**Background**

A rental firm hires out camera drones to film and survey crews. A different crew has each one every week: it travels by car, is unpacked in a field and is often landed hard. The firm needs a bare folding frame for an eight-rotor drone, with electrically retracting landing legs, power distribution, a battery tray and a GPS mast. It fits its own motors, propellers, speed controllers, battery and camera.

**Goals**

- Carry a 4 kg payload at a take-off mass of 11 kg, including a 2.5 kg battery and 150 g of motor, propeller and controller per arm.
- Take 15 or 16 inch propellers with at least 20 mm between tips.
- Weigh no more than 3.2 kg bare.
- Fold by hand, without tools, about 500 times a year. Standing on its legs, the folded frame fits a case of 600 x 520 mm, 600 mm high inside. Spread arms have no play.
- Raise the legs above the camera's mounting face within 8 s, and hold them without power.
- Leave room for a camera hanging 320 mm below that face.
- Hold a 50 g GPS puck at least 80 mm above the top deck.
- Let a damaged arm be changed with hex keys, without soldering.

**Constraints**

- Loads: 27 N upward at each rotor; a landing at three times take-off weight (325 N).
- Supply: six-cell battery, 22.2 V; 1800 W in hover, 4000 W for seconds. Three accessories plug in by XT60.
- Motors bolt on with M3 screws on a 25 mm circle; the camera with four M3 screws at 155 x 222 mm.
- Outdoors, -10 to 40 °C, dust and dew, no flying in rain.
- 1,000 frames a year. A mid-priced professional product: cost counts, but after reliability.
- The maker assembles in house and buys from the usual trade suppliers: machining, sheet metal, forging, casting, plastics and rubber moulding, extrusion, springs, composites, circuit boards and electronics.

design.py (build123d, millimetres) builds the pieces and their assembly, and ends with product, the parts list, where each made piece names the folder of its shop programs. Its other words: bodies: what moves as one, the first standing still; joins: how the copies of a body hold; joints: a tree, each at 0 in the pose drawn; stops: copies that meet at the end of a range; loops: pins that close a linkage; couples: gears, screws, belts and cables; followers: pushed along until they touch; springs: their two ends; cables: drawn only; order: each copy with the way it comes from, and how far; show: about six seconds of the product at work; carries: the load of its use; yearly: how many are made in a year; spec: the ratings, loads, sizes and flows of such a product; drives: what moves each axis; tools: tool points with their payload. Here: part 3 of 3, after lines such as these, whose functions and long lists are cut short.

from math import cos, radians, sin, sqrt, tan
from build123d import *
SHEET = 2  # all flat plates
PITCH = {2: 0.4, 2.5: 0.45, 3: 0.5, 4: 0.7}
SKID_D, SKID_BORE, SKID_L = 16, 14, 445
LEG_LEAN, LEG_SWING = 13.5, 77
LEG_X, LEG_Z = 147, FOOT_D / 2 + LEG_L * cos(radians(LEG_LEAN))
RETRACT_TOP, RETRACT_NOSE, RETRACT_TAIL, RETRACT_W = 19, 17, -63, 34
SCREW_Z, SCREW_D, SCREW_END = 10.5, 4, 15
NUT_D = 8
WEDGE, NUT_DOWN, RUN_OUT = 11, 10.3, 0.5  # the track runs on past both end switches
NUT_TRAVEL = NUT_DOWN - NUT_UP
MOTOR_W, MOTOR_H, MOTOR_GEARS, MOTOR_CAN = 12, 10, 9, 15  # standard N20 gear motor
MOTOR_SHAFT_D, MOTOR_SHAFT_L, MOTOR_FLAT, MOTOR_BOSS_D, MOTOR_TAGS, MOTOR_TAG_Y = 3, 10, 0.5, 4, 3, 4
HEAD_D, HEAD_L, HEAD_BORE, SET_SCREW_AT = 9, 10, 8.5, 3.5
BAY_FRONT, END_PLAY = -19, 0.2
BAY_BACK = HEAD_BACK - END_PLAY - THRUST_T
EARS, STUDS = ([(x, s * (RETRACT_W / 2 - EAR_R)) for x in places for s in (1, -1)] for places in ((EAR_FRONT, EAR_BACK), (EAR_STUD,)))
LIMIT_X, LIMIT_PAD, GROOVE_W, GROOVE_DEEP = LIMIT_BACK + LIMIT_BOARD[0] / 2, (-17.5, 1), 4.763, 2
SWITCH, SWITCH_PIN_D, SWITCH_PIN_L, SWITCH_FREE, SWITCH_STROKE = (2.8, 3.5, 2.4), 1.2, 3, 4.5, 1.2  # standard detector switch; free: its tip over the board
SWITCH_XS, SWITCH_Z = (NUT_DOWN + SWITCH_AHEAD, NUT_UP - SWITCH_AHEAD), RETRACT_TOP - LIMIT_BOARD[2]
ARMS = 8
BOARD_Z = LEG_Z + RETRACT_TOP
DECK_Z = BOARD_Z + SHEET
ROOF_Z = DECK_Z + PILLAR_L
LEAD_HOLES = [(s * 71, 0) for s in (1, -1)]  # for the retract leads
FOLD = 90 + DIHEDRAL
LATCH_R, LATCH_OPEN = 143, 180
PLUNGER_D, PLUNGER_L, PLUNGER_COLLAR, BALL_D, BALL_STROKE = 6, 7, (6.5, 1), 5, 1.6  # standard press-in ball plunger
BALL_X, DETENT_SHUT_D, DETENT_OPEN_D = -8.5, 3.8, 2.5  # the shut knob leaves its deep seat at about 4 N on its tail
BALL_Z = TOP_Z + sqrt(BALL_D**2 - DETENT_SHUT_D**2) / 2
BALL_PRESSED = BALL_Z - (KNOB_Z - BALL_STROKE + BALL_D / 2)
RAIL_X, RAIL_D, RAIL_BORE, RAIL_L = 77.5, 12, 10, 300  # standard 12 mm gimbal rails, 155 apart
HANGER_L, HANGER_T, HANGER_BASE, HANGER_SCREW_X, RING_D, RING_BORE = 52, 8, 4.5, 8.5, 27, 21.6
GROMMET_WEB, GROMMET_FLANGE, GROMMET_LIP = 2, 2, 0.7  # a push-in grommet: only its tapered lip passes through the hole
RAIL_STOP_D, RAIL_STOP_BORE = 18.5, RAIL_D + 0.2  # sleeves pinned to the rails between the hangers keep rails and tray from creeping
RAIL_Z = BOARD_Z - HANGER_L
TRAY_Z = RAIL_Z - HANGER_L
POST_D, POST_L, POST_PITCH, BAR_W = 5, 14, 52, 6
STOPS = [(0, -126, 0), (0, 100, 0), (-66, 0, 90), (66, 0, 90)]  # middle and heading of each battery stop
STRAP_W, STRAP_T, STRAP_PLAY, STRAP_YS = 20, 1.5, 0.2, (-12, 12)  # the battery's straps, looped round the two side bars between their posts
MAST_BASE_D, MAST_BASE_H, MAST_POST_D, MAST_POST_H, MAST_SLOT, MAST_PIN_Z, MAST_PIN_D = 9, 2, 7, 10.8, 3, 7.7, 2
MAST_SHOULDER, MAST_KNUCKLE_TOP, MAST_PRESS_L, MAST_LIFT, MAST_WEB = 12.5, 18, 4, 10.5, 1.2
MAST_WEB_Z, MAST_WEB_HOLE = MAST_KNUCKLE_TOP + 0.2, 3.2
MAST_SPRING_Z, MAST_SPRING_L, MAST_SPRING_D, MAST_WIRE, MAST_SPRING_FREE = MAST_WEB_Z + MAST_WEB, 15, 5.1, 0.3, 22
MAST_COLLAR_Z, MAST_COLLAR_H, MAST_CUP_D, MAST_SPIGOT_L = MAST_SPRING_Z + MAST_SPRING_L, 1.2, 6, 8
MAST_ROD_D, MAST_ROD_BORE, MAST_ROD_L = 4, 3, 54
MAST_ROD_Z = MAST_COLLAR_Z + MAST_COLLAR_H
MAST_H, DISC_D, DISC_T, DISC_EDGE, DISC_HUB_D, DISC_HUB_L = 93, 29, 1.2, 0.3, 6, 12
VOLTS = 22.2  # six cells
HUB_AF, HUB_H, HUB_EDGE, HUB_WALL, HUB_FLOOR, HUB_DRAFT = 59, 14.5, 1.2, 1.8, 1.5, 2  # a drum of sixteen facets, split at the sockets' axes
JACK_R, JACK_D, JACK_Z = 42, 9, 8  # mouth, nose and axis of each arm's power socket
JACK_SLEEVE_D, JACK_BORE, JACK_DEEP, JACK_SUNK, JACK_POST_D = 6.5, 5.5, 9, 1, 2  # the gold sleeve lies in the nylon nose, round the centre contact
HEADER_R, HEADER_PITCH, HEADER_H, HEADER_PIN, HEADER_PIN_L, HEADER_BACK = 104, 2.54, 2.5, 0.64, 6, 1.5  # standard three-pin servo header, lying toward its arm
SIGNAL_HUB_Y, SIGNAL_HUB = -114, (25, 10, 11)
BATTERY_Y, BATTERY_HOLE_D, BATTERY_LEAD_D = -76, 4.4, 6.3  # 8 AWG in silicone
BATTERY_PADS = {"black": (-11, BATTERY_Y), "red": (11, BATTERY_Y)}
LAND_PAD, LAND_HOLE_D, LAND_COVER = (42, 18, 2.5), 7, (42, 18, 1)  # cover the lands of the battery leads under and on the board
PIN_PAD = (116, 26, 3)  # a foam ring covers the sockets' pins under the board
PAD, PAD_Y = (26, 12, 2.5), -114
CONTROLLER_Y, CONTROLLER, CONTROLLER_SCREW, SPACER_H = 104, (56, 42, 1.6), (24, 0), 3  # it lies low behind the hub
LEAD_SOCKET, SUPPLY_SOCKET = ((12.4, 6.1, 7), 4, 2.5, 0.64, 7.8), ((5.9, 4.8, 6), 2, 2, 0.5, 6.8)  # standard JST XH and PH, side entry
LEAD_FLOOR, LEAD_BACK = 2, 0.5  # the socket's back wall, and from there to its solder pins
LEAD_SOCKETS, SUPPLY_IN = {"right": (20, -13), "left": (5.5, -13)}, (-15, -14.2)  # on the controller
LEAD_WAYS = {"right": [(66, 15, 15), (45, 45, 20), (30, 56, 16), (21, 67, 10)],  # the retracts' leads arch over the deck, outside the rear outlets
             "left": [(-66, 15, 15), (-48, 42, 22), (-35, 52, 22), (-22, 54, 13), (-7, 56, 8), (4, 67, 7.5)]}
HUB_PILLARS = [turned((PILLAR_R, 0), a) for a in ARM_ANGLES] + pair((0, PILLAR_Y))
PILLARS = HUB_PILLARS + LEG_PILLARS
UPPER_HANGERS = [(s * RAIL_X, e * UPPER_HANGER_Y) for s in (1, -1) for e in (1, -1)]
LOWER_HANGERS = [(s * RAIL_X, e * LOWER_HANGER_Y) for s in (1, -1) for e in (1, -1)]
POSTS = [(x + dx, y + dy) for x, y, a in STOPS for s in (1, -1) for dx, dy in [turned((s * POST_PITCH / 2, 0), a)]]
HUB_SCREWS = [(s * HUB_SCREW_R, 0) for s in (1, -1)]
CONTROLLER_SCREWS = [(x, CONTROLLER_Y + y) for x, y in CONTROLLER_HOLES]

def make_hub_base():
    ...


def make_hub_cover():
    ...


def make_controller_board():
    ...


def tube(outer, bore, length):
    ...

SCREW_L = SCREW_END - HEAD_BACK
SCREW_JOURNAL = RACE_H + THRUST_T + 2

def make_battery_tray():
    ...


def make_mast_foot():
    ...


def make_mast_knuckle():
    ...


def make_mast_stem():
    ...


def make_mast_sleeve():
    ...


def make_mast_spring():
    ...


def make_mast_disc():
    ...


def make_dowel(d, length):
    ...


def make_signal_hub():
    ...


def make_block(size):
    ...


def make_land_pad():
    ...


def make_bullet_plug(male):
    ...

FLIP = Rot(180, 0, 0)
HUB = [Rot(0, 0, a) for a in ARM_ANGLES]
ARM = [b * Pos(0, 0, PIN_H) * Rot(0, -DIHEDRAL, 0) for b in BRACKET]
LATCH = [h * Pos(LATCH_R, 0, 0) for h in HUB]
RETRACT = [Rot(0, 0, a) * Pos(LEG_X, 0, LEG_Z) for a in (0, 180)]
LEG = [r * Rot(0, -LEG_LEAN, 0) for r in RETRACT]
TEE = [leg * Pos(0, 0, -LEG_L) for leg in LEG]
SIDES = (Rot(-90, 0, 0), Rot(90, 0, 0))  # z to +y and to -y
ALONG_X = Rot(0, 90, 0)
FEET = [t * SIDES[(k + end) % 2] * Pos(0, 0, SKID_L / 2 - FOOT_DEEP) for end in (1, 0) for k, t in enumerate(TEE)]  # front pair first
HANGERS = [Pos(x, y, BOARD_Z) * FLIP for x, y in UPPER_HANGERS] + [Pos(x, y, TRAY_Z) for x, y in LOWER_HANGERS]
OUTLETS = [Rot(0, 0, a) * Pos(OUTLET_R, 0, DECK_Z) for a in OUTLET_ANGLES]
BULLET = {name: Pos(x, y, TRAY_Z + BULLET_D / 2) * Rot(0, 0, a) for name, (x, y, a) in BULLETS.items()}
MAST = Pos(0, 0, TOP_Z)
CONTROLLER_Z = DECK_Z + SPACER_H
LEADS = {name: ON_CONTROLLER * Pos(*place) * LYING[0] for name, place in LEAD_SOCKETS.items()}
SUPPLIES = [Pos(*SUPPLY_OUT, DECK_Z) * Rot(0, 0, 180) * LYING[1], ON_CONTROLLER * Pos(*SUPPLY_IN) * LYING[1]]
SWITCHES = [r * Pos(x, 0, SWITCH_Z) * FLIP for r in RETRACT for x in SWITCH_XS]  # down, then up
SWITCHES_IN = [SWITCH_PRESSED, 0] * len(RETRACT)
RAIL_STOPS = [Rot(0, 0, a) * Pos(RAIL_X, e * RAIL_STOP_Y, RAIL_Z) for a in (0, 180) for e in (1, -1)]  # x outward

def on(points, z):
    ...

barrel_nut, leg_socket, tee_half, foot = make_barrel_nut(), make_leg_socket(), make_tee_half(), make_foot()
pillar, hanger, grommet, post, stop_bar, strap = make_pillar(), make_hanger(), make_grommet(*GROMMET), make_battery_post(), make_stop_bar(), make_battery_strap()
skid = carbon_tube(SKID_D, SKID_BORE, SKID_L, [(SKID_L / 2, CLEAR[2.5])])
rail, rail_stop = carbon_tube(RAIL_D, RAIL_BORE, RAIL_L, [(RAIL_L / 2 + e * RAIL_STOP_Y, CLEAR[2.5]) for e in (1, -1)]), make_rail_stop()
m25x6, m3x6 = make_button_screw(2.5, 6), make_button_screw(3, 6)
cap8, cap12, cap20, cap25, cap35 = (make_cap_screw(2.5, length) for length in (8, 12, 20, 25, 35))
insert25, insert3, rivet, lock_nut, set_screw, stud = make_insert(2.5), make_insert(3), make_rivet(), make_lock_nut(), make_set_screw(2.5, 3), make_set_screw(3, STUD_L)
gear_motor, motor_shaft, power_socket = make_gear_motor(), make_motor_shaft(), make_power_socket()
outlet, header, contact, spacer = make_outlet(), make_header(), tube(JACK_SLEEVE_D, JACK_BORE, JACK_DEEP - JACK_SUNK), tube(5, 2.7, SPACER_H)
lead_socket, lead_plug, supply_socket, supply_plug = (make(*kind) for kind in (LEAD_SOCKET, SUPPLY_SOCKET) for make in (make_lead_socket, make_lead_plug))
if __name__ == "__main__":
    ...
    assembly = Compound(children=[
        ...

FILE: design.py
        *[t * SIDES[0] * Pos(0, 0, -SKID_L / 2) * skid for t in TEE],  # Skid
        *[f * foot for f in FEET[:2]],  # Red foot
        *[f * foot for f in FEET[2:]],  # Black foot
        *[h * hanger for h in HANGERS],  # Hanger
        *[h * Pos(s * HANGER_SCREW_X, 0, 0) * FLIP * insert3 for h in HANGERS for s in (1, -1)],  # Hanger insert
        *[h * Pos(s * HANGER_SCREW_X, 0, -SHEET) * FLIP * m3x6 for h in HANGERS for s in (1, -1)],  # Hanger screw
        *[p * Pos(0, -GROMMET_WEB / 2, 0) * SIDES[1] * grommet for p in on(UPPER_HANGERS + LOWER_HANGERS, RAIL_Z)],  # Rail grommet
        *[Pos(s * RAIL_X, -RAIL_L / 2, RAIL_Z) * SIDES[0] * rail for s in (1, -1)],  # Rail
        *[p * SIDES[0] * rail_stop for p in RAIL_STOPS],  # Rail stop
        *[p * Pos(RAIL_STOP_D / 2, 0, 0) * ALONG_X * cap20 for p in RAIL_STOPS],  # Rail stop screw
        Pos(0, 0, TRAY_Z - SHEET) * make_battery_tray(),  # Battery tray-1
        *[p * post for p in on(POSTS, TRAY_Z)],  # Battery post
        *[Pos(x, y, TRAY_Z + POST_L) * Rot(0, 0, a) * stop_bar for x, y, a in STOPS],  # Stop bar
        *[Pos(0, y, TRAY_Z + POST_L + SHEET) * strap for y in STRAP_YS],  # Battery strap
        *[p * FLIP * m25x6 for p in on(POSTS, TRAY_Z - SHEET)],  # Lower post screw
        *[p * m25x6 for p in on(POSTS, TRAY_Z + POST_L + SHEET)],  # Upper post screw
        MAST * make_mast_foot(),  # Mast foot-1
        Pos(0, 0, ROOF_Z) * FLIP * m3x6,  # Mast screw-1
        MAST * Pos(-3, 0, MAST_PIN_Z) * ALONG_X * make_dowel(MAST_PIN_D, 6),  # Mast pin-1
        MAST * make_mast_knuckle(),  # Mast knuckle-1
        MAST * make_mast_stem(),  # Mast stem-1
        MAST * make_mast_sleeve(),  # Mast sleeve-1
        MAST * Pos(0, 0, MAST_SPRING_Z) * make_mast_spring(),  # Mast spring-1
        MAST * Pos(0, 0, MAST_ROD_Z) * tube(MAST_ROD_D, MAST_ROD_BORE, MAST_ROD_L),  # Mast rod-1
        MAST * Pos(0, 0, MAST_H) * make_mast_disc(),  # Mast disc-1
        Pos(0, 0, DECK_Z) * make_hub_base(),  # Hub base-1
        Pos(0, 0, DECK_Z) * make_hub_cover(),  # Hub cover-1
        *[p * FLIP * insert25 for p in on(HUB_SCREWS, DECK_Z + HUB_FLOOR)],  # Hub insert
        *[p * FLIP * cap8 for p in on(HUB_SCREWS, BOARD_Z)],  # Hub screw
        *[h * Pos(0, 0, DECK_Z) * power_socket for h in HUB],  # Power socket
        *[h * Pos(JACK_R - JACK_DEEP, 0, DECK_Z + JACK_Z) * ALONG_X * contact for h in HUB],  # Power socket sleeve
        *[o * outlet for o in OUTLETS],  # Accessory outlet
        *[h * Pos(HEADER_R, 0, DECK_Z) * header for h in HUB],  # Signal header
        Pos(0, SIGNAL_HUB_Y, DECK_Z) * make_signal_hub(),  # Signal hub-1
        Pos(0, PAD_Y, BOARD_Z - PAD[2]) * make_block(PAD),  # Insulating pad-1
        Pos(0, BATTERY_Y, BOARD_Z - LAND_PAD[2]) * make_land_pad(),  # Land pad-1
        Pos(0, BATTERY_Y, DECK_Z) * make_block(LAND_COVER),  # Land cover-1
        Pos(0, 0, BOARD_Z - PIN_PAD[2]) * tube(*PIN_PAD),  # Pin pad-1
        *[p * grommet for p in on(LEAD_HOLES, DECK_Z)],  # Lead grommet
        Pos(0, CONTROLLER_Y, CONTROLLER_Z) * make_controller_board(),  # Retract controller-1
        *[p * spacer for p in on(CONTROLLER_SCREWS, DECK_Z)],  # Controller spacer
        *[p * FLIP * cap12 for p in on(CONTROLLER_SCREWS, BOARD_Z)],  # Controller screw
        *[p * lock_nut for p in on(CONTROLLER_SCREWS, CONTROLLER_Z + CONTROLLER[2])],  # Controller nut
        *[p * lead_socket for p in LEADS.values()],  # Lead socket
        *[p * Pos(0, 0, LEAD_FLOOR) * lead_plug for p in LEADS.values()],  # Lead plug
        *[p * supply_socket for p in SUPPLIES],  # Supply socket
        *[p * Pos(0, 0, LEAD_FLOOR) * supply_plug for p in SUPPLIES],  # Supply plug
        BULLET["black"] * make_bullet_plug(male=False),  # Black battery plug-1
        BULLET["red"] * make_bullet_plug(male=True),  # Red battery plug-1
    ])


# ================================================================ Product
def copies(name, first, count=1):
    return [f"{name}-{n}" for n in range(first + 1, first + count + 1)]


def of(name, k, each=1):
    """The copies of a piece that belong to arm or leg k."""
    return copies(name, k * each, each)


def one(name, k):
    return f"{name}-{k + 1}"


def coloured(part, k):
    return one(f"Red {part}", k) if k < 2 else one(f"Black {part}", k - 2)


def point(place, x=0.0, y=0.0, z=0.0):
    return [round(v, 3) for v in (place * Pos(x, y, z)).position]


def way(place, x=0.0, y=0.0, z=0.0):
    return [round(v, 6) for v in ((place * Pos(x, y, z)).position - place.position).normalized()]


def made(folder, material, finish, **more):
    return {"folder": folder, "material": material, "finish": finish, **more}


def bought(name, material, finish, grams, **more):
    return {"bought": name, "material": material, "finish": finish, "grams": grams, **more}


def screw(name, finish="blackened steel"):
    return {"bought": name, "finish": finish}


def thread(male, size, start, end):
    return {"male": male, "d": size, "pitch": PITCH[size], "from": start, "to": end}


def put(names, side=None, travel=20, **more):
    return {"put": names if isinstance(names, list) else [names], **({"from": side, "travel": travel} if side else {}), **more}


UP, DOWN = [0, 0, 1], [0, 0, -1]
LAMINATE = "FR4"  # bare glass-epoxy laminate
NYLON, CARBON = "PA6-GF30", "carbon fibre"
BLACK, RED, GREY, WEAVE, PAINTED, ANODISED = "#1b1b1d plastic", "#f03418 plastic", "#77797d plastic", "#2e2f31 plastic", "#202022 paint", "#202022 anodised aluminium"
MOTOR = "micro metal gear motor N20 high power, 6 V, 100:1, 300 rpm, 0.04 N m rated, 0.17 N m stall, with suppression capacitor"
PLUNGER = "ball plunger 6 x 7, smooth, with collar, press-in, stainless, ball 5, 6 to 12 N"
RACE, LIMIT_SWITCH = "thrust ball bearing F4-9M, 4 x 9 x 4, stainless", "detector switch 2.8 x 3.5, upright plunger, surface mount, 5 V 10 mA, 0.35 N"
JACK = "coaxial power socket 5.5 mm, gold-plated in a nylon body, right-angle, 30 V DC, 30 A"
LEGS = ("right", "left")

# Every screw without a lock nut goes in with medium thread lock; pins, bushes, cams, forks and lead screws are greased; the circuit boards get a conformal coat
pieces = {
    "Power board": made("power_board", "FR4", BLACK),
    "Top plate": made("top_plate", LAMINATE, WEAVE),
    "Pillar": made("pillar", "aluminium 6061-T6", ANODISED),
    "Hinge bracket": made("hinge_bracket", "aluminium A380", PAINTED),
    "Fold pin": made("fold_pin", "stainless steel 420", "stainless steel"),
    "Arm socket": made("arm_socket", "aluminium A380", PAINTED),
    "Fold bush": made("pivot_bush", "brass C360", "brass"),
    "Leg bush": made("pivot_bush", "brass C360", "brass"),
    "Red mount body": made("mount_body", NYLON, RED),
    "Black mount body": made("mount_body", NYLON, BLACK),
    "Red mount cap": made("mount_cap", NYLON, RED),
    "Black mount cap": made("mount_cap", NYLON, BLACK),
    "Motor plate": made("motor_plate", LAMINATE, WEAVE),
    "Latch base": made("latch_base", "aluminium A380", PAINTED),
    "Latch cam": made("latch_cam", "zinc", "nickel"),
    "Latch knob": made("latch_knob", NYLON, RED),
    "Retract frame": made("retract_frame", "aluminium 6061-T6", ANODISED),
    "Retract cover": made("retract_cover", "aluminium 5052-H32", ANODISED),
    "Thrust plate": made("thrust_plate", "phosphor bronze", "bronze"),
    "Lead screw": made("lead_screw", "stainless steel 303", "stainless steel", threads=[thread(True, SCREW_D, [0, 0, HEAD_L + SCREW_JOURNAL], [0, 0, SCREW_L])]),
    "Barrel nut": made("barrel_nut", "brass C360", "brass", threads=[thread(False, SCREW_D, [-NUT_D / 2, 0, 0], [NUT_D / 2, 0, 0])]),
    "Leg socket": made("leg_socket", "aluminium A380", PAINTED),
    "Leg pin": made("leg_pin", "stainless steel 420", "stainless steel"),
    "Tee half": made("tee_half", NYLON, BLACK),
    "Red foot": made("foot", "rubber EPDM", "#f03418 rubber"),
    "Black foot": made("foot", "rubber EPDM", "black rubber"),
    "Hanger": made("hanger", NYLON, BLACK),
    "Rail stop": made("rail_stop", "aluminium 6061-T6", ANODISED),
    "Battery tray": made("battery_tray", LAMINATE, WEAVE),
    "Battery post": made("battery_post", "aluminium 6061-T6", "#f08a12 anodised aluminium"),
    "Stop bar": made("stop_bar", LAMINATE, WEAVE),
    "Mast foot": made("mast_foot", "aluminium 6061-T6", ANODISED),
    "Mast knuckle": made("mast_knuckle", "aluminium 6061-T6", ANODISED),
    "Mast stem": made("mast_stem", "stainless steel 420", "stainless steel"),
    "Mast sleeve": made("mast_sleeve", "aluminium 6061-T6", ANODISED),
    "Mast spring": made("mast_spring", "stainless steel 304", "stainless steel"),
    "Mast disc": made("mast_disc", "aluminium 6061-T6", ANODISED),
    "Hub base": made("hub_base", "PA6-GF30 V0", GREY),
    "Hub cover": made("hub_cover", "PA6-GF30 V0", GREY),
    "Retract controller": made("retract_controller", "FR4", "#1d4f9c plastic"),
    "Limit board": made("limit_board", "FR4", BLACK),
    "Boom": bought("carbon fibre tube 25 x 23 x 354, 3K twill, cross-drilled", CARBON, WEAVE, 41),
    "Leg tube": bought("carbon fibre tube 25 x 23 x 423.5, 3K twill, cross-drilled", CARBON, WEAVE, 50),
    "Skid": bought("carbon fibre tube 16 x 14 x 445, 3K twill, cross-drilled", CARBON, WEAVE, 33),
    "Rail": bought("carbon fibre tube 12 x 10 x 300, 3K twill, cross-drilled", CARBON, WEAVE, 16),
    "Mast rod": bought("carbon fibre tube 4 x 3 x 54", CARBON, WEAVE, 0.5),
    **{name: bought("blind rivet 4 x 6, dome, black aluminium, grip 1 to 3", "aluminium", "black paint", 0.5, set=True) for name in ("Boom rivet", "Leg rivet")},
    **{name: screw("ISO7380 M3x6", "stainless steel") for name in ("Upper pillar screw", "Lower pillar screw", "Fold pin screw", "Mast screw")},
    **{name: screw("ISO7380 M3x6") for name in ("Retract screw", "Leg pin screw", "Hanger screw")},
    **{name: screw("ISO7380 M2.5x6", "stainless steel") for name in ("Upper bracket screw", "Lower bracket screw", "Latch base screw")},
    **{name: screw("ISO7380 M2.5x6") for name in ("Cover screw", "Upper post screw", "Lower post screw")},
    **{name: screw("ISO4762 M2.5x12") for name in ("Mount screw", "Controller screw")},
    **{name: screw("ISO4762 M2.5x8") for name in ("Knob screw", "Hub screw")},
    "Tee leg bolt": screw("ISO4762 M2.5x35"),
    "Tee skid bolt": screw("ISO4762 M2.5x25"),
    "Rail stop screw": screw("ISO4762 M2.5x20"),
    "Set screw": screw("ISO4026 M2.5x3"),
    "Retract stud": screw("ISO4026 M3x10", "stainless steel"),
    **{name: screw("ISO10511 M2.5", "zinc steel") for name in ("Tee nut", "Controller nut")},
    **{name: screw("INSERT M2.5x4", "brass") for name in ("Mount insert", "Hub insert")},
    "Hanger insert": screw("INSERT M3x4", "brass"),
    "Detent plunger": bought(PLUNGER, "stainless steel", "stainless steel", 0.6),
    "Detent ball": bought(PLUNGER, "stainless steel", "stainless steel", 0.5),
    "Thrust bearing ring": bought(RACE, "stainless steel", "stainless steel", 0.45),
    "Thrust bearing": bought(RACE, "stainless steel", "stainless steel", 0.75),
    "Stop pin": screw("ISO2338 3x24"),
    "Mast pin": {"bought": "ISO2338 2x6"},
    **{name: bought("push-in rubber grommet with a tapered lip, for a 16 mm hole, 16 x 11, 2 mm panel", "rubber", "black rubber", 1.2, flexible=True) for name in ("Rail grommet", "Lead grommet")},
    "Controller spacer": bought("round spacer M2.5 x 3, bore 2.7, outside 5, nylon", "PA6", "white plastic", 0.05),
    "Insulating pad": bought("self-adhesive rubber pad 26 x 12 x 2.5", "rubber", "black rubber", 0.8),
    "Land pad": bought("self-adhesive rubber pad 42 x 18 x 2.5, with two holes of 7", "rubber", "black rubber", 1.9),
    "Land cover": bought("self-adhesive rubber pad 42 x 18 x 1", "rubber", "black rubber", 0.9),
    "Pin pad": bought("self-adhesive closed-cell foam ring 116 x 26 x 3", "foam", "black rubber", 4),
    "Limit switch": bought(LIMIT_SWITCH, "PA6", BLACK, 0.04),
    "Limit switch plunger": bought(LIMIT_SWITCH, "PA6", "white plastic", 0.005),
    "Retract motor": bought(MOTOR, "steel", "zinc steel", 8.5),

    "Retract motor shaft": bought(MOTOR, "steel", "steel", 1.5),
    "Power socket": bought(JACK, "PA6", BLACK, 2.4),
    "Power socket sleeve": bought(JACK, "brass", "#c9a23a paint", 0.6),
    "Accessory outlet": bought("XT60 connector, female, upright board socket, 30 A", "PA6", "#f2b90f plastic", 4),
    "Lead socket": bought("JST XH connector, side-entry board socket, 4 poles, 3 A", "PA6", "white plastic", 0.5),
    "Lead plug": bought("JST XH connector, cable plug, 4 poles, 3 A", "PA6", "white plastic", 0.5),
    "Supply socket": bought("JST PH connector, side-entry board socket, 2 poles, 2 A", "PA6", "white plastic", 0.2),
    "Supply plug": bought("JST PH connector, cable plug, 2 poles, 2 A", "PA6", "white plastic", 0.2),
    "Signal header": bought("servo lead header, right-angle, 3 pins at 2.54 mm", "PA6", BLACK, 0.2),
    "Signal hub": bought("shrouded pin header 3x8, 2.54 mm pitch", "PA6", "#a3121f plastic", 2.5),
    "Battery strap": bought("hook-and-loop strap 20 x 320, with a sewn eye at one end", "PA6", BLACK, 10),
    "Black battery plug": bought("bullet plug, female, 8 mm, rated at least 220 A for 10 s, black", "PA6", BLACK, 15),
    "Red battery plug": bought("anti-spark bullet plug, male, 8 mm, rated at least 220 A for 10 s, red", "PA6", "#c8182a plastic", 15),
}

bodies = {"frame": ["Power board-1"], "mast": ["Mast knuckle-1", "Mast stem-1", "Mast spring-1", "Mast rod-1", "Mast disc-1"], "mast sleeve": ["Mast sleeve-1"]}
joins = [["Mast pin-1", "Mast foot-1", "press"], ["Mast stem-1", "Mast knuckle-1", "press"], ["Mast rod-1", "Mast stem-1", "glue"], ["Mast disc-1", "Mast rod-1", "glue"],
         ["Signal hub-1", "Power board-1", "solder"], ["Supply socket-1", "Power board-1", "solder"], ["Supply socket-2", "Retract controller-1", "solder"],
         *[[one("Supply plug", k), one("Supply socket", k), "press"] for k in range(len(SUPPLIES))],
         *[[name, "Power board-1", "glue"] for name in ("Insulating pad-1", "Land pad-1", "Land cover-1", "Pin pad-1")],
         *[[name, "Power board-1", "snap"] for name in copies("Lead grommet", 0, len(LEAD_HOLES))],
         ["Black battery plug-1", "Battery tray-1", "rests"], ["Red battery plug-1", "Battery tray-1", "rests"],
         *[[name, bar, "rests"] for name in copies("Battery strap", 0, len(STRAP_YS)) for bar in ("Stop bar-3", "Stop bar-4")],
         *[[name, "Power board-1", "solder"] for name in copies("Accessory outlet", 0, len(OUTLETS))],
         *[[one("Lead socket", k), "Retract controller-1", "solder"] for k in range(len(LEADS))],
         *[[one("Lead plug", k), one("Lead socket", k), "press"] for k in range(len(LEADS))],
         *[[name, "Hub cover-1", "press"] for name in copies("Hub insert", 0, 2)]]
joints = [{"name": "mast fold", "type": "hinge", "on": "frame", "moves": "mast", "at": point(MAST, z=MAST_PIN_Z), "axis": [1, 0, 0], "range": [0, 90],
           "after": {"mast sleeve": MAST_LIFT}, "holds_by": ["Mast sleeve-1", "Mast foot-1"]},
          {"name": "mast sleeve", "type": "slide", "on": "mast", "moves": "mast sleeve", "at": point(MAST, z=MAST_WEB_Z), "axis": UP, "range": [0, MAST_LIFT]}]
stops = [{"joint": "mast fold", "at": 90, "between": ["Mast knuckle-1", "Mast foot-1"]},
         {"joint": "mast sleeve", "at": 0, "between": ["Mast sleeve-1", "Mast foot-1"]},
         {"joint": "mast sleeve", "at": MAST_LIFT, "between": ["Mast sleeve-1", "Mast stem-1"]}]
springs = [{"copy": "Mast spring-1", "from": ["mast sleeve", point(MAST, z=MAST_SPRING_Z)], "to": ["mast", point(MAST, z=MAST_COLLAR_Z)]}]
followers, loops, couples, drives = [], [], [], []

# Supply rails
#   22.2 V, 81 A in hover and 180 A for seconds: six-cell pack (the buyer's) > bullet plugs > 8 AWG leads > planes of the power board
#     > eight coaxial sockets (10 A in hover, 23 A peak) and three XT60 outlets
#   22.2 V, 0.7 A peak: planes > 2 A fuse on the power board > supply socket > supply lead > controller
#   6 V, 2.2 A peak: step-down converter on the controller > dual bridge, limited to 1.1 A a side > poles 3 and 4 of each leg's lead > retract motor
#   3.3 V, 10 mA: regulator on the controller > microcontroller, which reads the receiver's header and both shunts; > poles 1 and 2 of each leg's lead >
#     limit board, whose two switches stop the motor before the nut meets the end of its track
#   Signals: signal hub > tracks > header of each arm
#   The frame is sold bare: each arm's power and signal leads come with the buyer's speed controller, and have their way through socket, boom and mount
#   There is no stop button, and no main fuse, which would stop all rotors in the air: the red plug isolates the frame
cables = []

for k in range(ARMS):
    n = k + 1
    arm, latch, detent = f"arm {n}", f"latch {n}", f"detent {n}"
    socket, boom_copy, body, cap = one("Arm socket", k), one("Boom", k), coloured("mount body", k), coloured("mount cap", k)
    bodies[arm] = [socket, boom_copy, body, cap, one("Motor plate", k),
                   *of("Fold bush", k, 2), *of("Boom rivet", k, 2), *of("Mount insert", k, 6), *of("Mount screw", k, 6)]
    bodies[latch] = [one(name, k) for name in ("Latch knob", "Latch cam", "Knob screw", "Detent plunger")]
    bodies[detent] = [one("Detent ball", k)]
    joins += [[boom_copy, socket, "glue"],
              [one("Power socket", k), "Power board-1", "solder"], [one("Signal header", k), "Power board-1", "solder"], [one("Detent plunger", k), one("Latch knob", k), "press"],
              *[[name, socket, "press"] for name in of("Fold bush", k, 2)], *[[name, body, "press"] for name in of("Mount insert", k, 6)]]
    joints += [{"name": latch, "type": "hinge", "on": "frame", "moves": latch, "at": point(LATCH[k], z=ROOF_Z), "axis": UP, "holds_by": [one("Detent ball", k), "Top plate-1"]},
               {"name": detent, "type": "slide", "on": latch, "moves": detent, "at": point(LATCH[k], BALL_X, 0, BALL_Z), "axis": UP, "range": [0, BALL_STROKE - BALL_PRESSED]},
               {"name": f"fold {n}", "type": "hinge", "on": "frame", "moves": arm, "at": point(ARM[k]), "axis": way(ARM[k], y=1), "range": [0, FOLD],
                "after": {latch: LATCH_OPEN}, "holds_by": [one("Latch cam", k), socket]}]  # the cam holds the spread arm only; folded, it hangs on its stop
    stops += [{"joint": f"fold {n}", "at": angle, "between": [socket, one("Hinge bracket", k)]} for angle in (0, FOLD)]
    followers += [{"joint": detent, "between": [one("Detent ball", k), "Top plate-1"], "toward": -1}]

for k, name in enumerate(LEGS):
    leg, nut, lead = f"{name} leg", f"{name} nut", f"{name} screw"
    socket, frame, leg_copy, skid_copy = one("Leg socket", k), one("Retract frame", k), one("Leg tube", k), one("Skid", k)
    # The leg pin is a running fit in socket and bushes alike, and is listed with the leg
    bodies[leg] = [socket, leg_copy, skid_copy, *[one(p, k) for p in ("Leg pin", "Tee leg bolt", "Tee skid bolt", "Red foot", "Black foot")],
                   *[c for p in ("Leg pin screw", "Leg rivet", "Tee half", "Tee nut") for c in of(p, k, 2)]]
    bodies[nut] = [one("Barrel nut", k)]
    bodies[lead] = [one(p, k) for p in ("Lead screw", "Retract motor shaft", "Set screw", "Thrust bearing")]
    joins += [[leg_copy, socket, "glue"], *[[c, frame, "press"] for c in (*of("Leg bush", k, 2), one("Stop pin", k))], [one("Limit board", k), frame, "glue"],
              *[[one(p, k), skid_copy, "press"] for p in ("Red foot", "Black foot")]]
    joints += [{"name": leg, "type": "hinge", "on": "frame", "moves": leg, "at": point(RETRACT[k]), "axis": way(RETRACT[k], y=-1), "range": [0, LEG_SWING], "lifted": True},
               {"name": nut, "type": "slide", "on": "frame", "moves": nut, "at": point(RETRACT[k], NUT_DOWN, 0, SCREW_Z), "axis": way(RETRACT[k], -1),
                "range": [-RUN_OUT, NUT_TRAVEL + RUN_OUT], "lifted": True},
               {"name": lead, "type": "hinge", "on": "frame", "moves": lead, "at": point(RETRACT[k], BAY_FRONT, 0, SCREW_Z), "axis": way(RETRACT[k], 1)}]
    stops += [{"joint": nut, "at": travel, "between": [one("Barrel nut", k), frame]} for travel in (-RUN_OUT, NUT_TRAVEL + RUN_OUT)]
    stops += [{"joint": leg, "at": 0, "between": [socket, one("Stop pin", k)]}]
    loops += [{"between": [leg, nut], "type": "slot", "at": point(RETRACT[k], NUT_DOWN, 0, SCREW_Z), "axis": way(RETRACT[k], y=1), "along": way(RETRACT[k] * Rot(0, -WEDGE, 0), 1)}]
    couples += [{"follows": lead, "drive": nut, "ratio": 360 / PITCH[SCREW_D], "between": [one("Lead screw", k), one("Barrel nut", k)]}]
    # 0.04 N m (0.11 at the current limit) at 250 rpm, on an M4 screw of 25% efficiency with its thrust bearing: 89 N, on a lever of 8.4 at least, less a fifth in the fork
    drives += [{"joint": leg, "by": [one("Retract motor", k), one("Retract motor shaft", k)], "rated": 0.6, "peak": 1.6, "speed": 12}]
    for n, end in enumerate(("down", "up"), 2 * k):
        feeler, pressed = f"{name} {end} switch", SWITCHES_IN[n]
        bodies[feeler] = [one("Limit switch plunger", n)]
        joins += [[one("Limit switch", n), one("Limit board", k), "solder"]]
        joints += [{"name": feeler, "type": "slide", "on": "frame", "moves": feeler, "at": point(SWITCHES[n], z=SWITCH[2]), "axis": UP, "range": [-pressed, SWITCH_STROKE - pressed]}]
        followers += [{"joint": feeler, "between": [one("Limit switch plunger", n), one("Barrel nut", k)], "toward": -1}]

for k in range(len(HANGERS)):
    joins += [[name, one("Hanger", k), "press"] for name in of("Hanger insert", k, 2)]
    joins += [[one("Rail grommet", k), one("Hanger", k), "snap"], [one("Rail", k // 2 % 2), one("Rail grommet", k), "press"]]

for name, s, finish in (("black", -1, "black rubber"), ("red", 1, "#a8101c rubber")):
    x, y = BATTERY_PADS[name]
    cables.append({"d": BATTERY_LEAD_D, "finish": finish, "through": [["frame", [x, y, BOARD_Z], DOWN], ["frame", [s * 19, -35, 437], [s * 0.15, 1, -0.45]],
                                                         ["frame", [s * 33, 30, 402 - 10 * s], [s * 0.25, 1, -0.45]], ["frame", point(BULLET[name]), way(BULLET[name], 1)]]})


def over_deck(points, aside, above):
    """A wire of a bundle: its points lie to the left of the bundle's line, and above it; the line's two ends only give the heading."""
    line, wire = [Vector(*p) for p in points], []
    for before, here, after in zip(line, line[1:], line[2:]):
        heading = ((here - before).normalized() + (after - here).normalized()).normalized()
        place = Plane(here + Vector(0, 0, DECK_Z), Vector(-heading.Y, heading.X), heading).location
        wire.append(["frame", point(place, aside, above), way(place, z=1)])
    return wire


def on_plug(place, kind, pole):
    """Where a wire enters its plug; pole 0 is pin 1."""
    _, poles, pitch, _, length = kind
    return point(place, (pole - (poles - 1) / 2) * pitch, 0, LEAD_FLOOR + length)


for pole, (sign, finish) in enumerate(((-1, "black rubber"), (1, "#a8101c rubber"))):
    start, end = (on_plug(place, SUPPLY_SOCKET, pole) for place in SUPPLIES)
    crest = [(start[0] + end[0]) / 2, (start[1] + end[1]) / 2, start[2] + 1.2 + sign]
    cables.append({"d": 1.4, "finish": finish, "through": [["frame", start, [0, 1, 0]], ["frame", crest, [-0.7, 0.7, 0.1]], ["frame", end, [0, 1, 0]]]})
    for place, name, (x, y) in zip(RETRACT, LEGS, LEAD_HOLES):
        hand, back, hole = 1 if name == "right" else -1, way(place, -1), LEAD_HOLES[0][0] - LEG_X
        side, pad_z = sign * hand, SWITCH_Z - 0.45
        bundle = [(x, y, 5), *LEAD_WAYS[name], (LEAD_SOCKETS[name][0], CONTROLLER_Y - CONTROLLER[1] / 2, LEAD_WAYS[name][-1][2])]
        motor = [["frame", point(place, BAY_BACK - MOTOR_GEARS - MOTOR_CAN - MOTOR_TAGS, side * MOTOR_TAG_Y, SCREW_Z), back]]
        switches = [*[["frame", point(place, at, side * LIMIT_PAD[1], pad_z), back] for at in (LIMIT_PAD[0], RETRACT_TAIL)],
                    ["frame", point(place, hole + 6, side * LIMIT_PAD[1], pad_z - 3), back]]
        for d, start, inward, aside, first in ((1.4, motor, 1.2, -0.6, 2), (0.8, switches, -1.2, 0.6, 0)):
            cables.append({"d": d, "finish": finish if start is motor else "black rubber", "through": [
                *start, ["frame", point(place, hole - inward, side * 1.2, RETRACT_TOP + SHEET / 2), UP], *over_deck(bundle, aside, -sign * (d + 0.1) / 2),
                ["frame", on_plug(LEADS[name], LEAD_SOCKET, first + pole), [0, 1, 0]]]})


def pin_steps(pin, screws, near, far):
    """A pivot pin goes in with one screw already tight, which a key then holds against the other."""
    return [{"group": f"pin {pin}", "steps": [put(pin), put(screws[0], near, 10)]}, put(f"@pin {pin}", near, 35), put(screws[1], far, 10)]


def arm_steps(k):
    body, up, out = coloured("mount body", k), way(ARM[k], z=1), way(ARM[k], 1)
    down, (left, right) = way(ARM[k], z=-1), (way(ARM[k], y=s) for s in (1, -1))
    bushes, rivets, ends = of("Fold bush", k, 2), of("Boom rivet", k, 2), of("Fold pin screw", k, 2)
    return [{"group": f"mount {k + 1}", "steps": [put(body), put(of("Mount insert", k, 6), down, 10)]},
            {"group": f"arm {k + 1}", "steps": [
                put(one("Arm socket", k)), put(bushes[0], left), put(bushes[1], right), put(one("Boom", k), out, 40),
                put(rivets[0], up), put(rivets[1], down), put(f"@mount {k + 1}", down, 30),
                put(coloured("mount cap", k), up, 30), put(one("Motor plate", k), up), put(of("Mount screw", k, 6), up)]},
            put(f"@arm {k + 1}", out, 40), *pin_steps(one("Fold pin", k), ends, left, right)]


def leg_steps(k):
    near, far, back, ahead = way(RETRACT[k], y=1), way(RETRACT[k], y=-1), way(RETRACT[k], -1), way(RETRACT[k], 1)
    outer, inner, below = way(LEG[k], 1), way(LEG[k], -1), way(LEG[k], z=-1)
    bushes, plates, ends, rivets, halves = (of(p, k, 2) for p in ("Leg bush", "Thrust plate", "Leg pin screw", "Leg rivet", "Tee half"))
    return [{"group": f"leg {k + 1}", "steps": [
                put(one("Leg socket", k)), put(one("Leg tube", k), below, 40), put(rivets[0], outer), put(rivets[1], inner), put(halves[0], outer, 30),
                put(one("Skid", k), inner, 30), put(halves[1], inner, 30), put(of("Tee nut", k, 2), inner), put([one("Tee leg bolt", k), one("Tee skid bolt", k)], outer, 40),
                put(one("Red foot", k), [0, -1, 0], 30), put(one("Black foot", k), [0, 1, 0], 30)]},
            {"group": f"screw {k + 1}", "steps": [put(one("Lead screw", k)), put([one("Thrust bearing", k), one("Thrust bearing ring", k)], ahead, 45)]},
            {"group": f"limit board {k + 1}", "steps": [
                put(one("Limit board", k)), *[put([one("Limit switch", n), one("Limit switch plunger", n)], DOWN, 10) for n in (2 * k, 2 * k + 1)]]},
            {"group": f"retract {k + 1}", "steps": [
                put(one("Retract frame", k)), put(bushes[0], near), put(bushes[1], far), put(one("Stop pin", k), near, 30),
                put(f"@leg {k + 1}", DOWN, 30), *pin_steps(one("Leg pin", k), ends, near, far), put(one("Barrel nut", k), near, 30),
                put(plates[0], DOWN), put(f"@screw {k + 1}", back, 80), put(plates[1], DOWN), put([one("Retract motor", k), one("Retract motor shaft", k)], back, 45),
                put(one("Set screw", k), DOWN), put(one("Retract cover", k), DOWN), put(of("Cover screw", k, 2), DOWN),
                put(f"@limit board {k + 1}", UP, 10), put(of("Retract stud", k, 2), UP, 10)]},
            put(f"@retract {k + 1}", DOWN), put(of("Retract screw", k, 4), UP, 10), put(copies("Pillar", len(HUB_PILLARS) + k * len(STUDS), len(STUDS)), UP)]


def hanger_steps(k):
    side = DOWN if k < len(UPPER_HANGERS) else UP
    other = [-v for v in side]
    return [{"group": f"hanger {k + 1}", "steps": [put(one("Hanger", k)), put(of("Hanger insert", k, 2), other, 10), put(one("Rail grommet", k), [0, -1, 0], 10)]},
            put(f"@hanger {k + 1}", side), put(of("Hanger screw", k, 2), other, 10)]


def latch_steps(k):
    """The base's screws stay slack until the deck is on: then, with the arm at its stop and the latch shut, the base is swung tight and they are locked."""
    return [{"group": f"knob {k + 1}", "steps": [put(one("Latch knob", k)), put([one("Detent plunger", k), one("Detent ball", k)], DOWN, 10)]},
            put(one("Latch base", k), DOWN), put(of("Latch base screw", k, 2), UP, 10), put(one("Latch cam", k), DOWN), put(f"@knob {k + 1}", UP), put(one("Knob screw", k), UP)]


def every(name, count):
    return copies(name, 0, count)


order = [
    put("Power board-1"), put("Hub base-1", UP), *[put([one("Power socket", k), one("Power socket sleeve", k)], UP) for k in range(ARMS)],
    put([*every("Accessory outlet", 3), *every("Signal header", ARMS), "Signal hub-1", "Supply socket-1"], UP),
    put("Land cover-1", UP), put(["Insulating pad-1", "Land pad-1", "Pin pad-1"], DOWN), put(every("Lead grommet", len(LEAD_HOLES)), UP, 10),
    {"group": "hub cover", "steps": [put("Hub cover-1"), put(every("Hub insert", 2), DOWN, 10)]}, put("@hub cover", UP), put(every("Hub screw", 2), DOWN, 10),
    {"group": "controller", "steps": [put("Retract controller-1"), put([*every("Lead socket", len(LEADS)), "Supply socket-2"], UP)]},
    put(every("Controller screw", 2), DOWN), put(every("Controller spacer", 2), UP), put("@controller", UP), put(every("Controller nut", 2), UP),
    put("Supply plug-1", [0, 1, 0], 10), put(["Supply plug-2", *every("Lead plug", len(LEADS))], [0, -1, 0], 10),
    put(every("Pillar", len(HUB_PILLARS)), UP), put(every("Lower pillar screw", len(HUB_PILLARS)), DOWN, 10),
    put(every("Hinge bracket", ARMS), UP), put(every("Lower bracket screw", 2 * ARMS), DOWN, 10),
    *[step for k in range(4) for step in hanger_steps(k)],
    *[step for k in range(ARMS) for step in arm_steps(k)],
    *[step for k in range(2) for step in leg_steps(k)],
    {"group": "top deck", "steps": [
        put("Top plate-1"),
        *[step for k in range(ARMS) for step in latch_steps(k)],
        {"group": "mast", "steps": [
            put("Mast foot-1"), put("Mast knuckle-1", UP), put("Mast pin-1", [1, 0, 0], 10), put("Mast sleeve-1", UP), put("Mast spring-1", UP), put("Mast stem-1", UP, 30),
            put("Mast rod-1", UP), put("Mast disc-1", UP)]},
        put("@mast", UP), put("Mast screw-1", DOWN, 10)]},
    put("@top deck", UP, 30), put([*every("Upper pillar screw", len(PILLARS)), *every("Upper bracket screw", 2 * ARMS)], UP, 10),
    {"group": "tray", "steps": [
        put("Battery tray-1"), put(every("Battery post", len(POSTS)), UP), put(every("Lower post screw", len(POSTS)), DOWN, 10), put(every("Stop bar", 2), UP),
        {"group": "side stops", "steps": [put("Stop bar-3"), put(every("Battery strap", len(STRAP_YS)), [0, 1, 0], 60), put("Stop bar-4", [0, 1, 0], 60)]},
        put("@side stops", UP),
        put(every("Upper post screw", len(POSTS)), UP, 10), *[step for k in range(4, 8) for step in hanger_steps(k)]]},
    put("@tray", DOWN, 70),
    *[step for k, side in enumerate(([1, 0, 0], [-1, 0, 0]))
      for step in (put(of("Rail stop", k, 2), side, 30), put(one("Rail", k), [0, -1, 0], RAIL_L), put(of("Rail stop screw", k, 2), side, 25))],
    put(["Black battery plug-1", "Red battery plug-1"], UP, 15)]


def all_arms(joint, value):
    return {f"{joint} {k + 1}": value for k in range(ARMS)}


product = {
    "name": "Folding carbon octocopter frame with electric retracts",
    "yearly": 1000,
    "pieces": pieces, "bodies": bodies, "joins": joins, "joints": joints, "stops": stops, "loops": loops, "couples": couples,
    "followers": followers, "springs": springs, "drives": drives, "cables": cables, "order": order,
    "tools": [{"on": "Battery tray-1", "at": [0, 0, TRAY_Z - SHEET], "payload_kg": 4}],  # the gimbal's four screws pass its weight to hangers and rails
    "carries": [{"on": ["Battery tray-1"], "newtons": 25}, {"on": every("Rail", 2), "newtons": 40}],  # battery and payload
    "show": [{"move": {f"{name} leg": LEG_SWING for name in LEGS}, "seconds": 1.5}, {"move": {f"{name} leg": 0 for name in LEGS}, "seconds": 1.5},
             {"move": {**all_arms("latch", LATCH_OPEN), "mast sleeve": MAST_LIFT}, "seconds": 0.6}, {"move": {**all_arms("fold", FOLD), "mast fold": 90}, "seconds": 1.3},
             {"move": {**all_arms("fold", 0), "mast fold": 0}, "seconds": 1.3}, {"move": {**all_arms("latch", 0), "mast sleeve": 0}, "seconds": 0.6}],
    "spec": {"grams": 2630, "volts": VOLTS, "use": "outdoor", "celsius": [-10, 40], "mates": [["Motor plate-1", "PCD 25"]],
             "loads": [{"on": "Motor plate-1", "newtons": 27, "way": UP},  # twice a rotor's thrust in hover
                       {"on": "Power board-1", "newtons": 325, "way": DOWN}]},  # a landing at three times the take-off weight
}
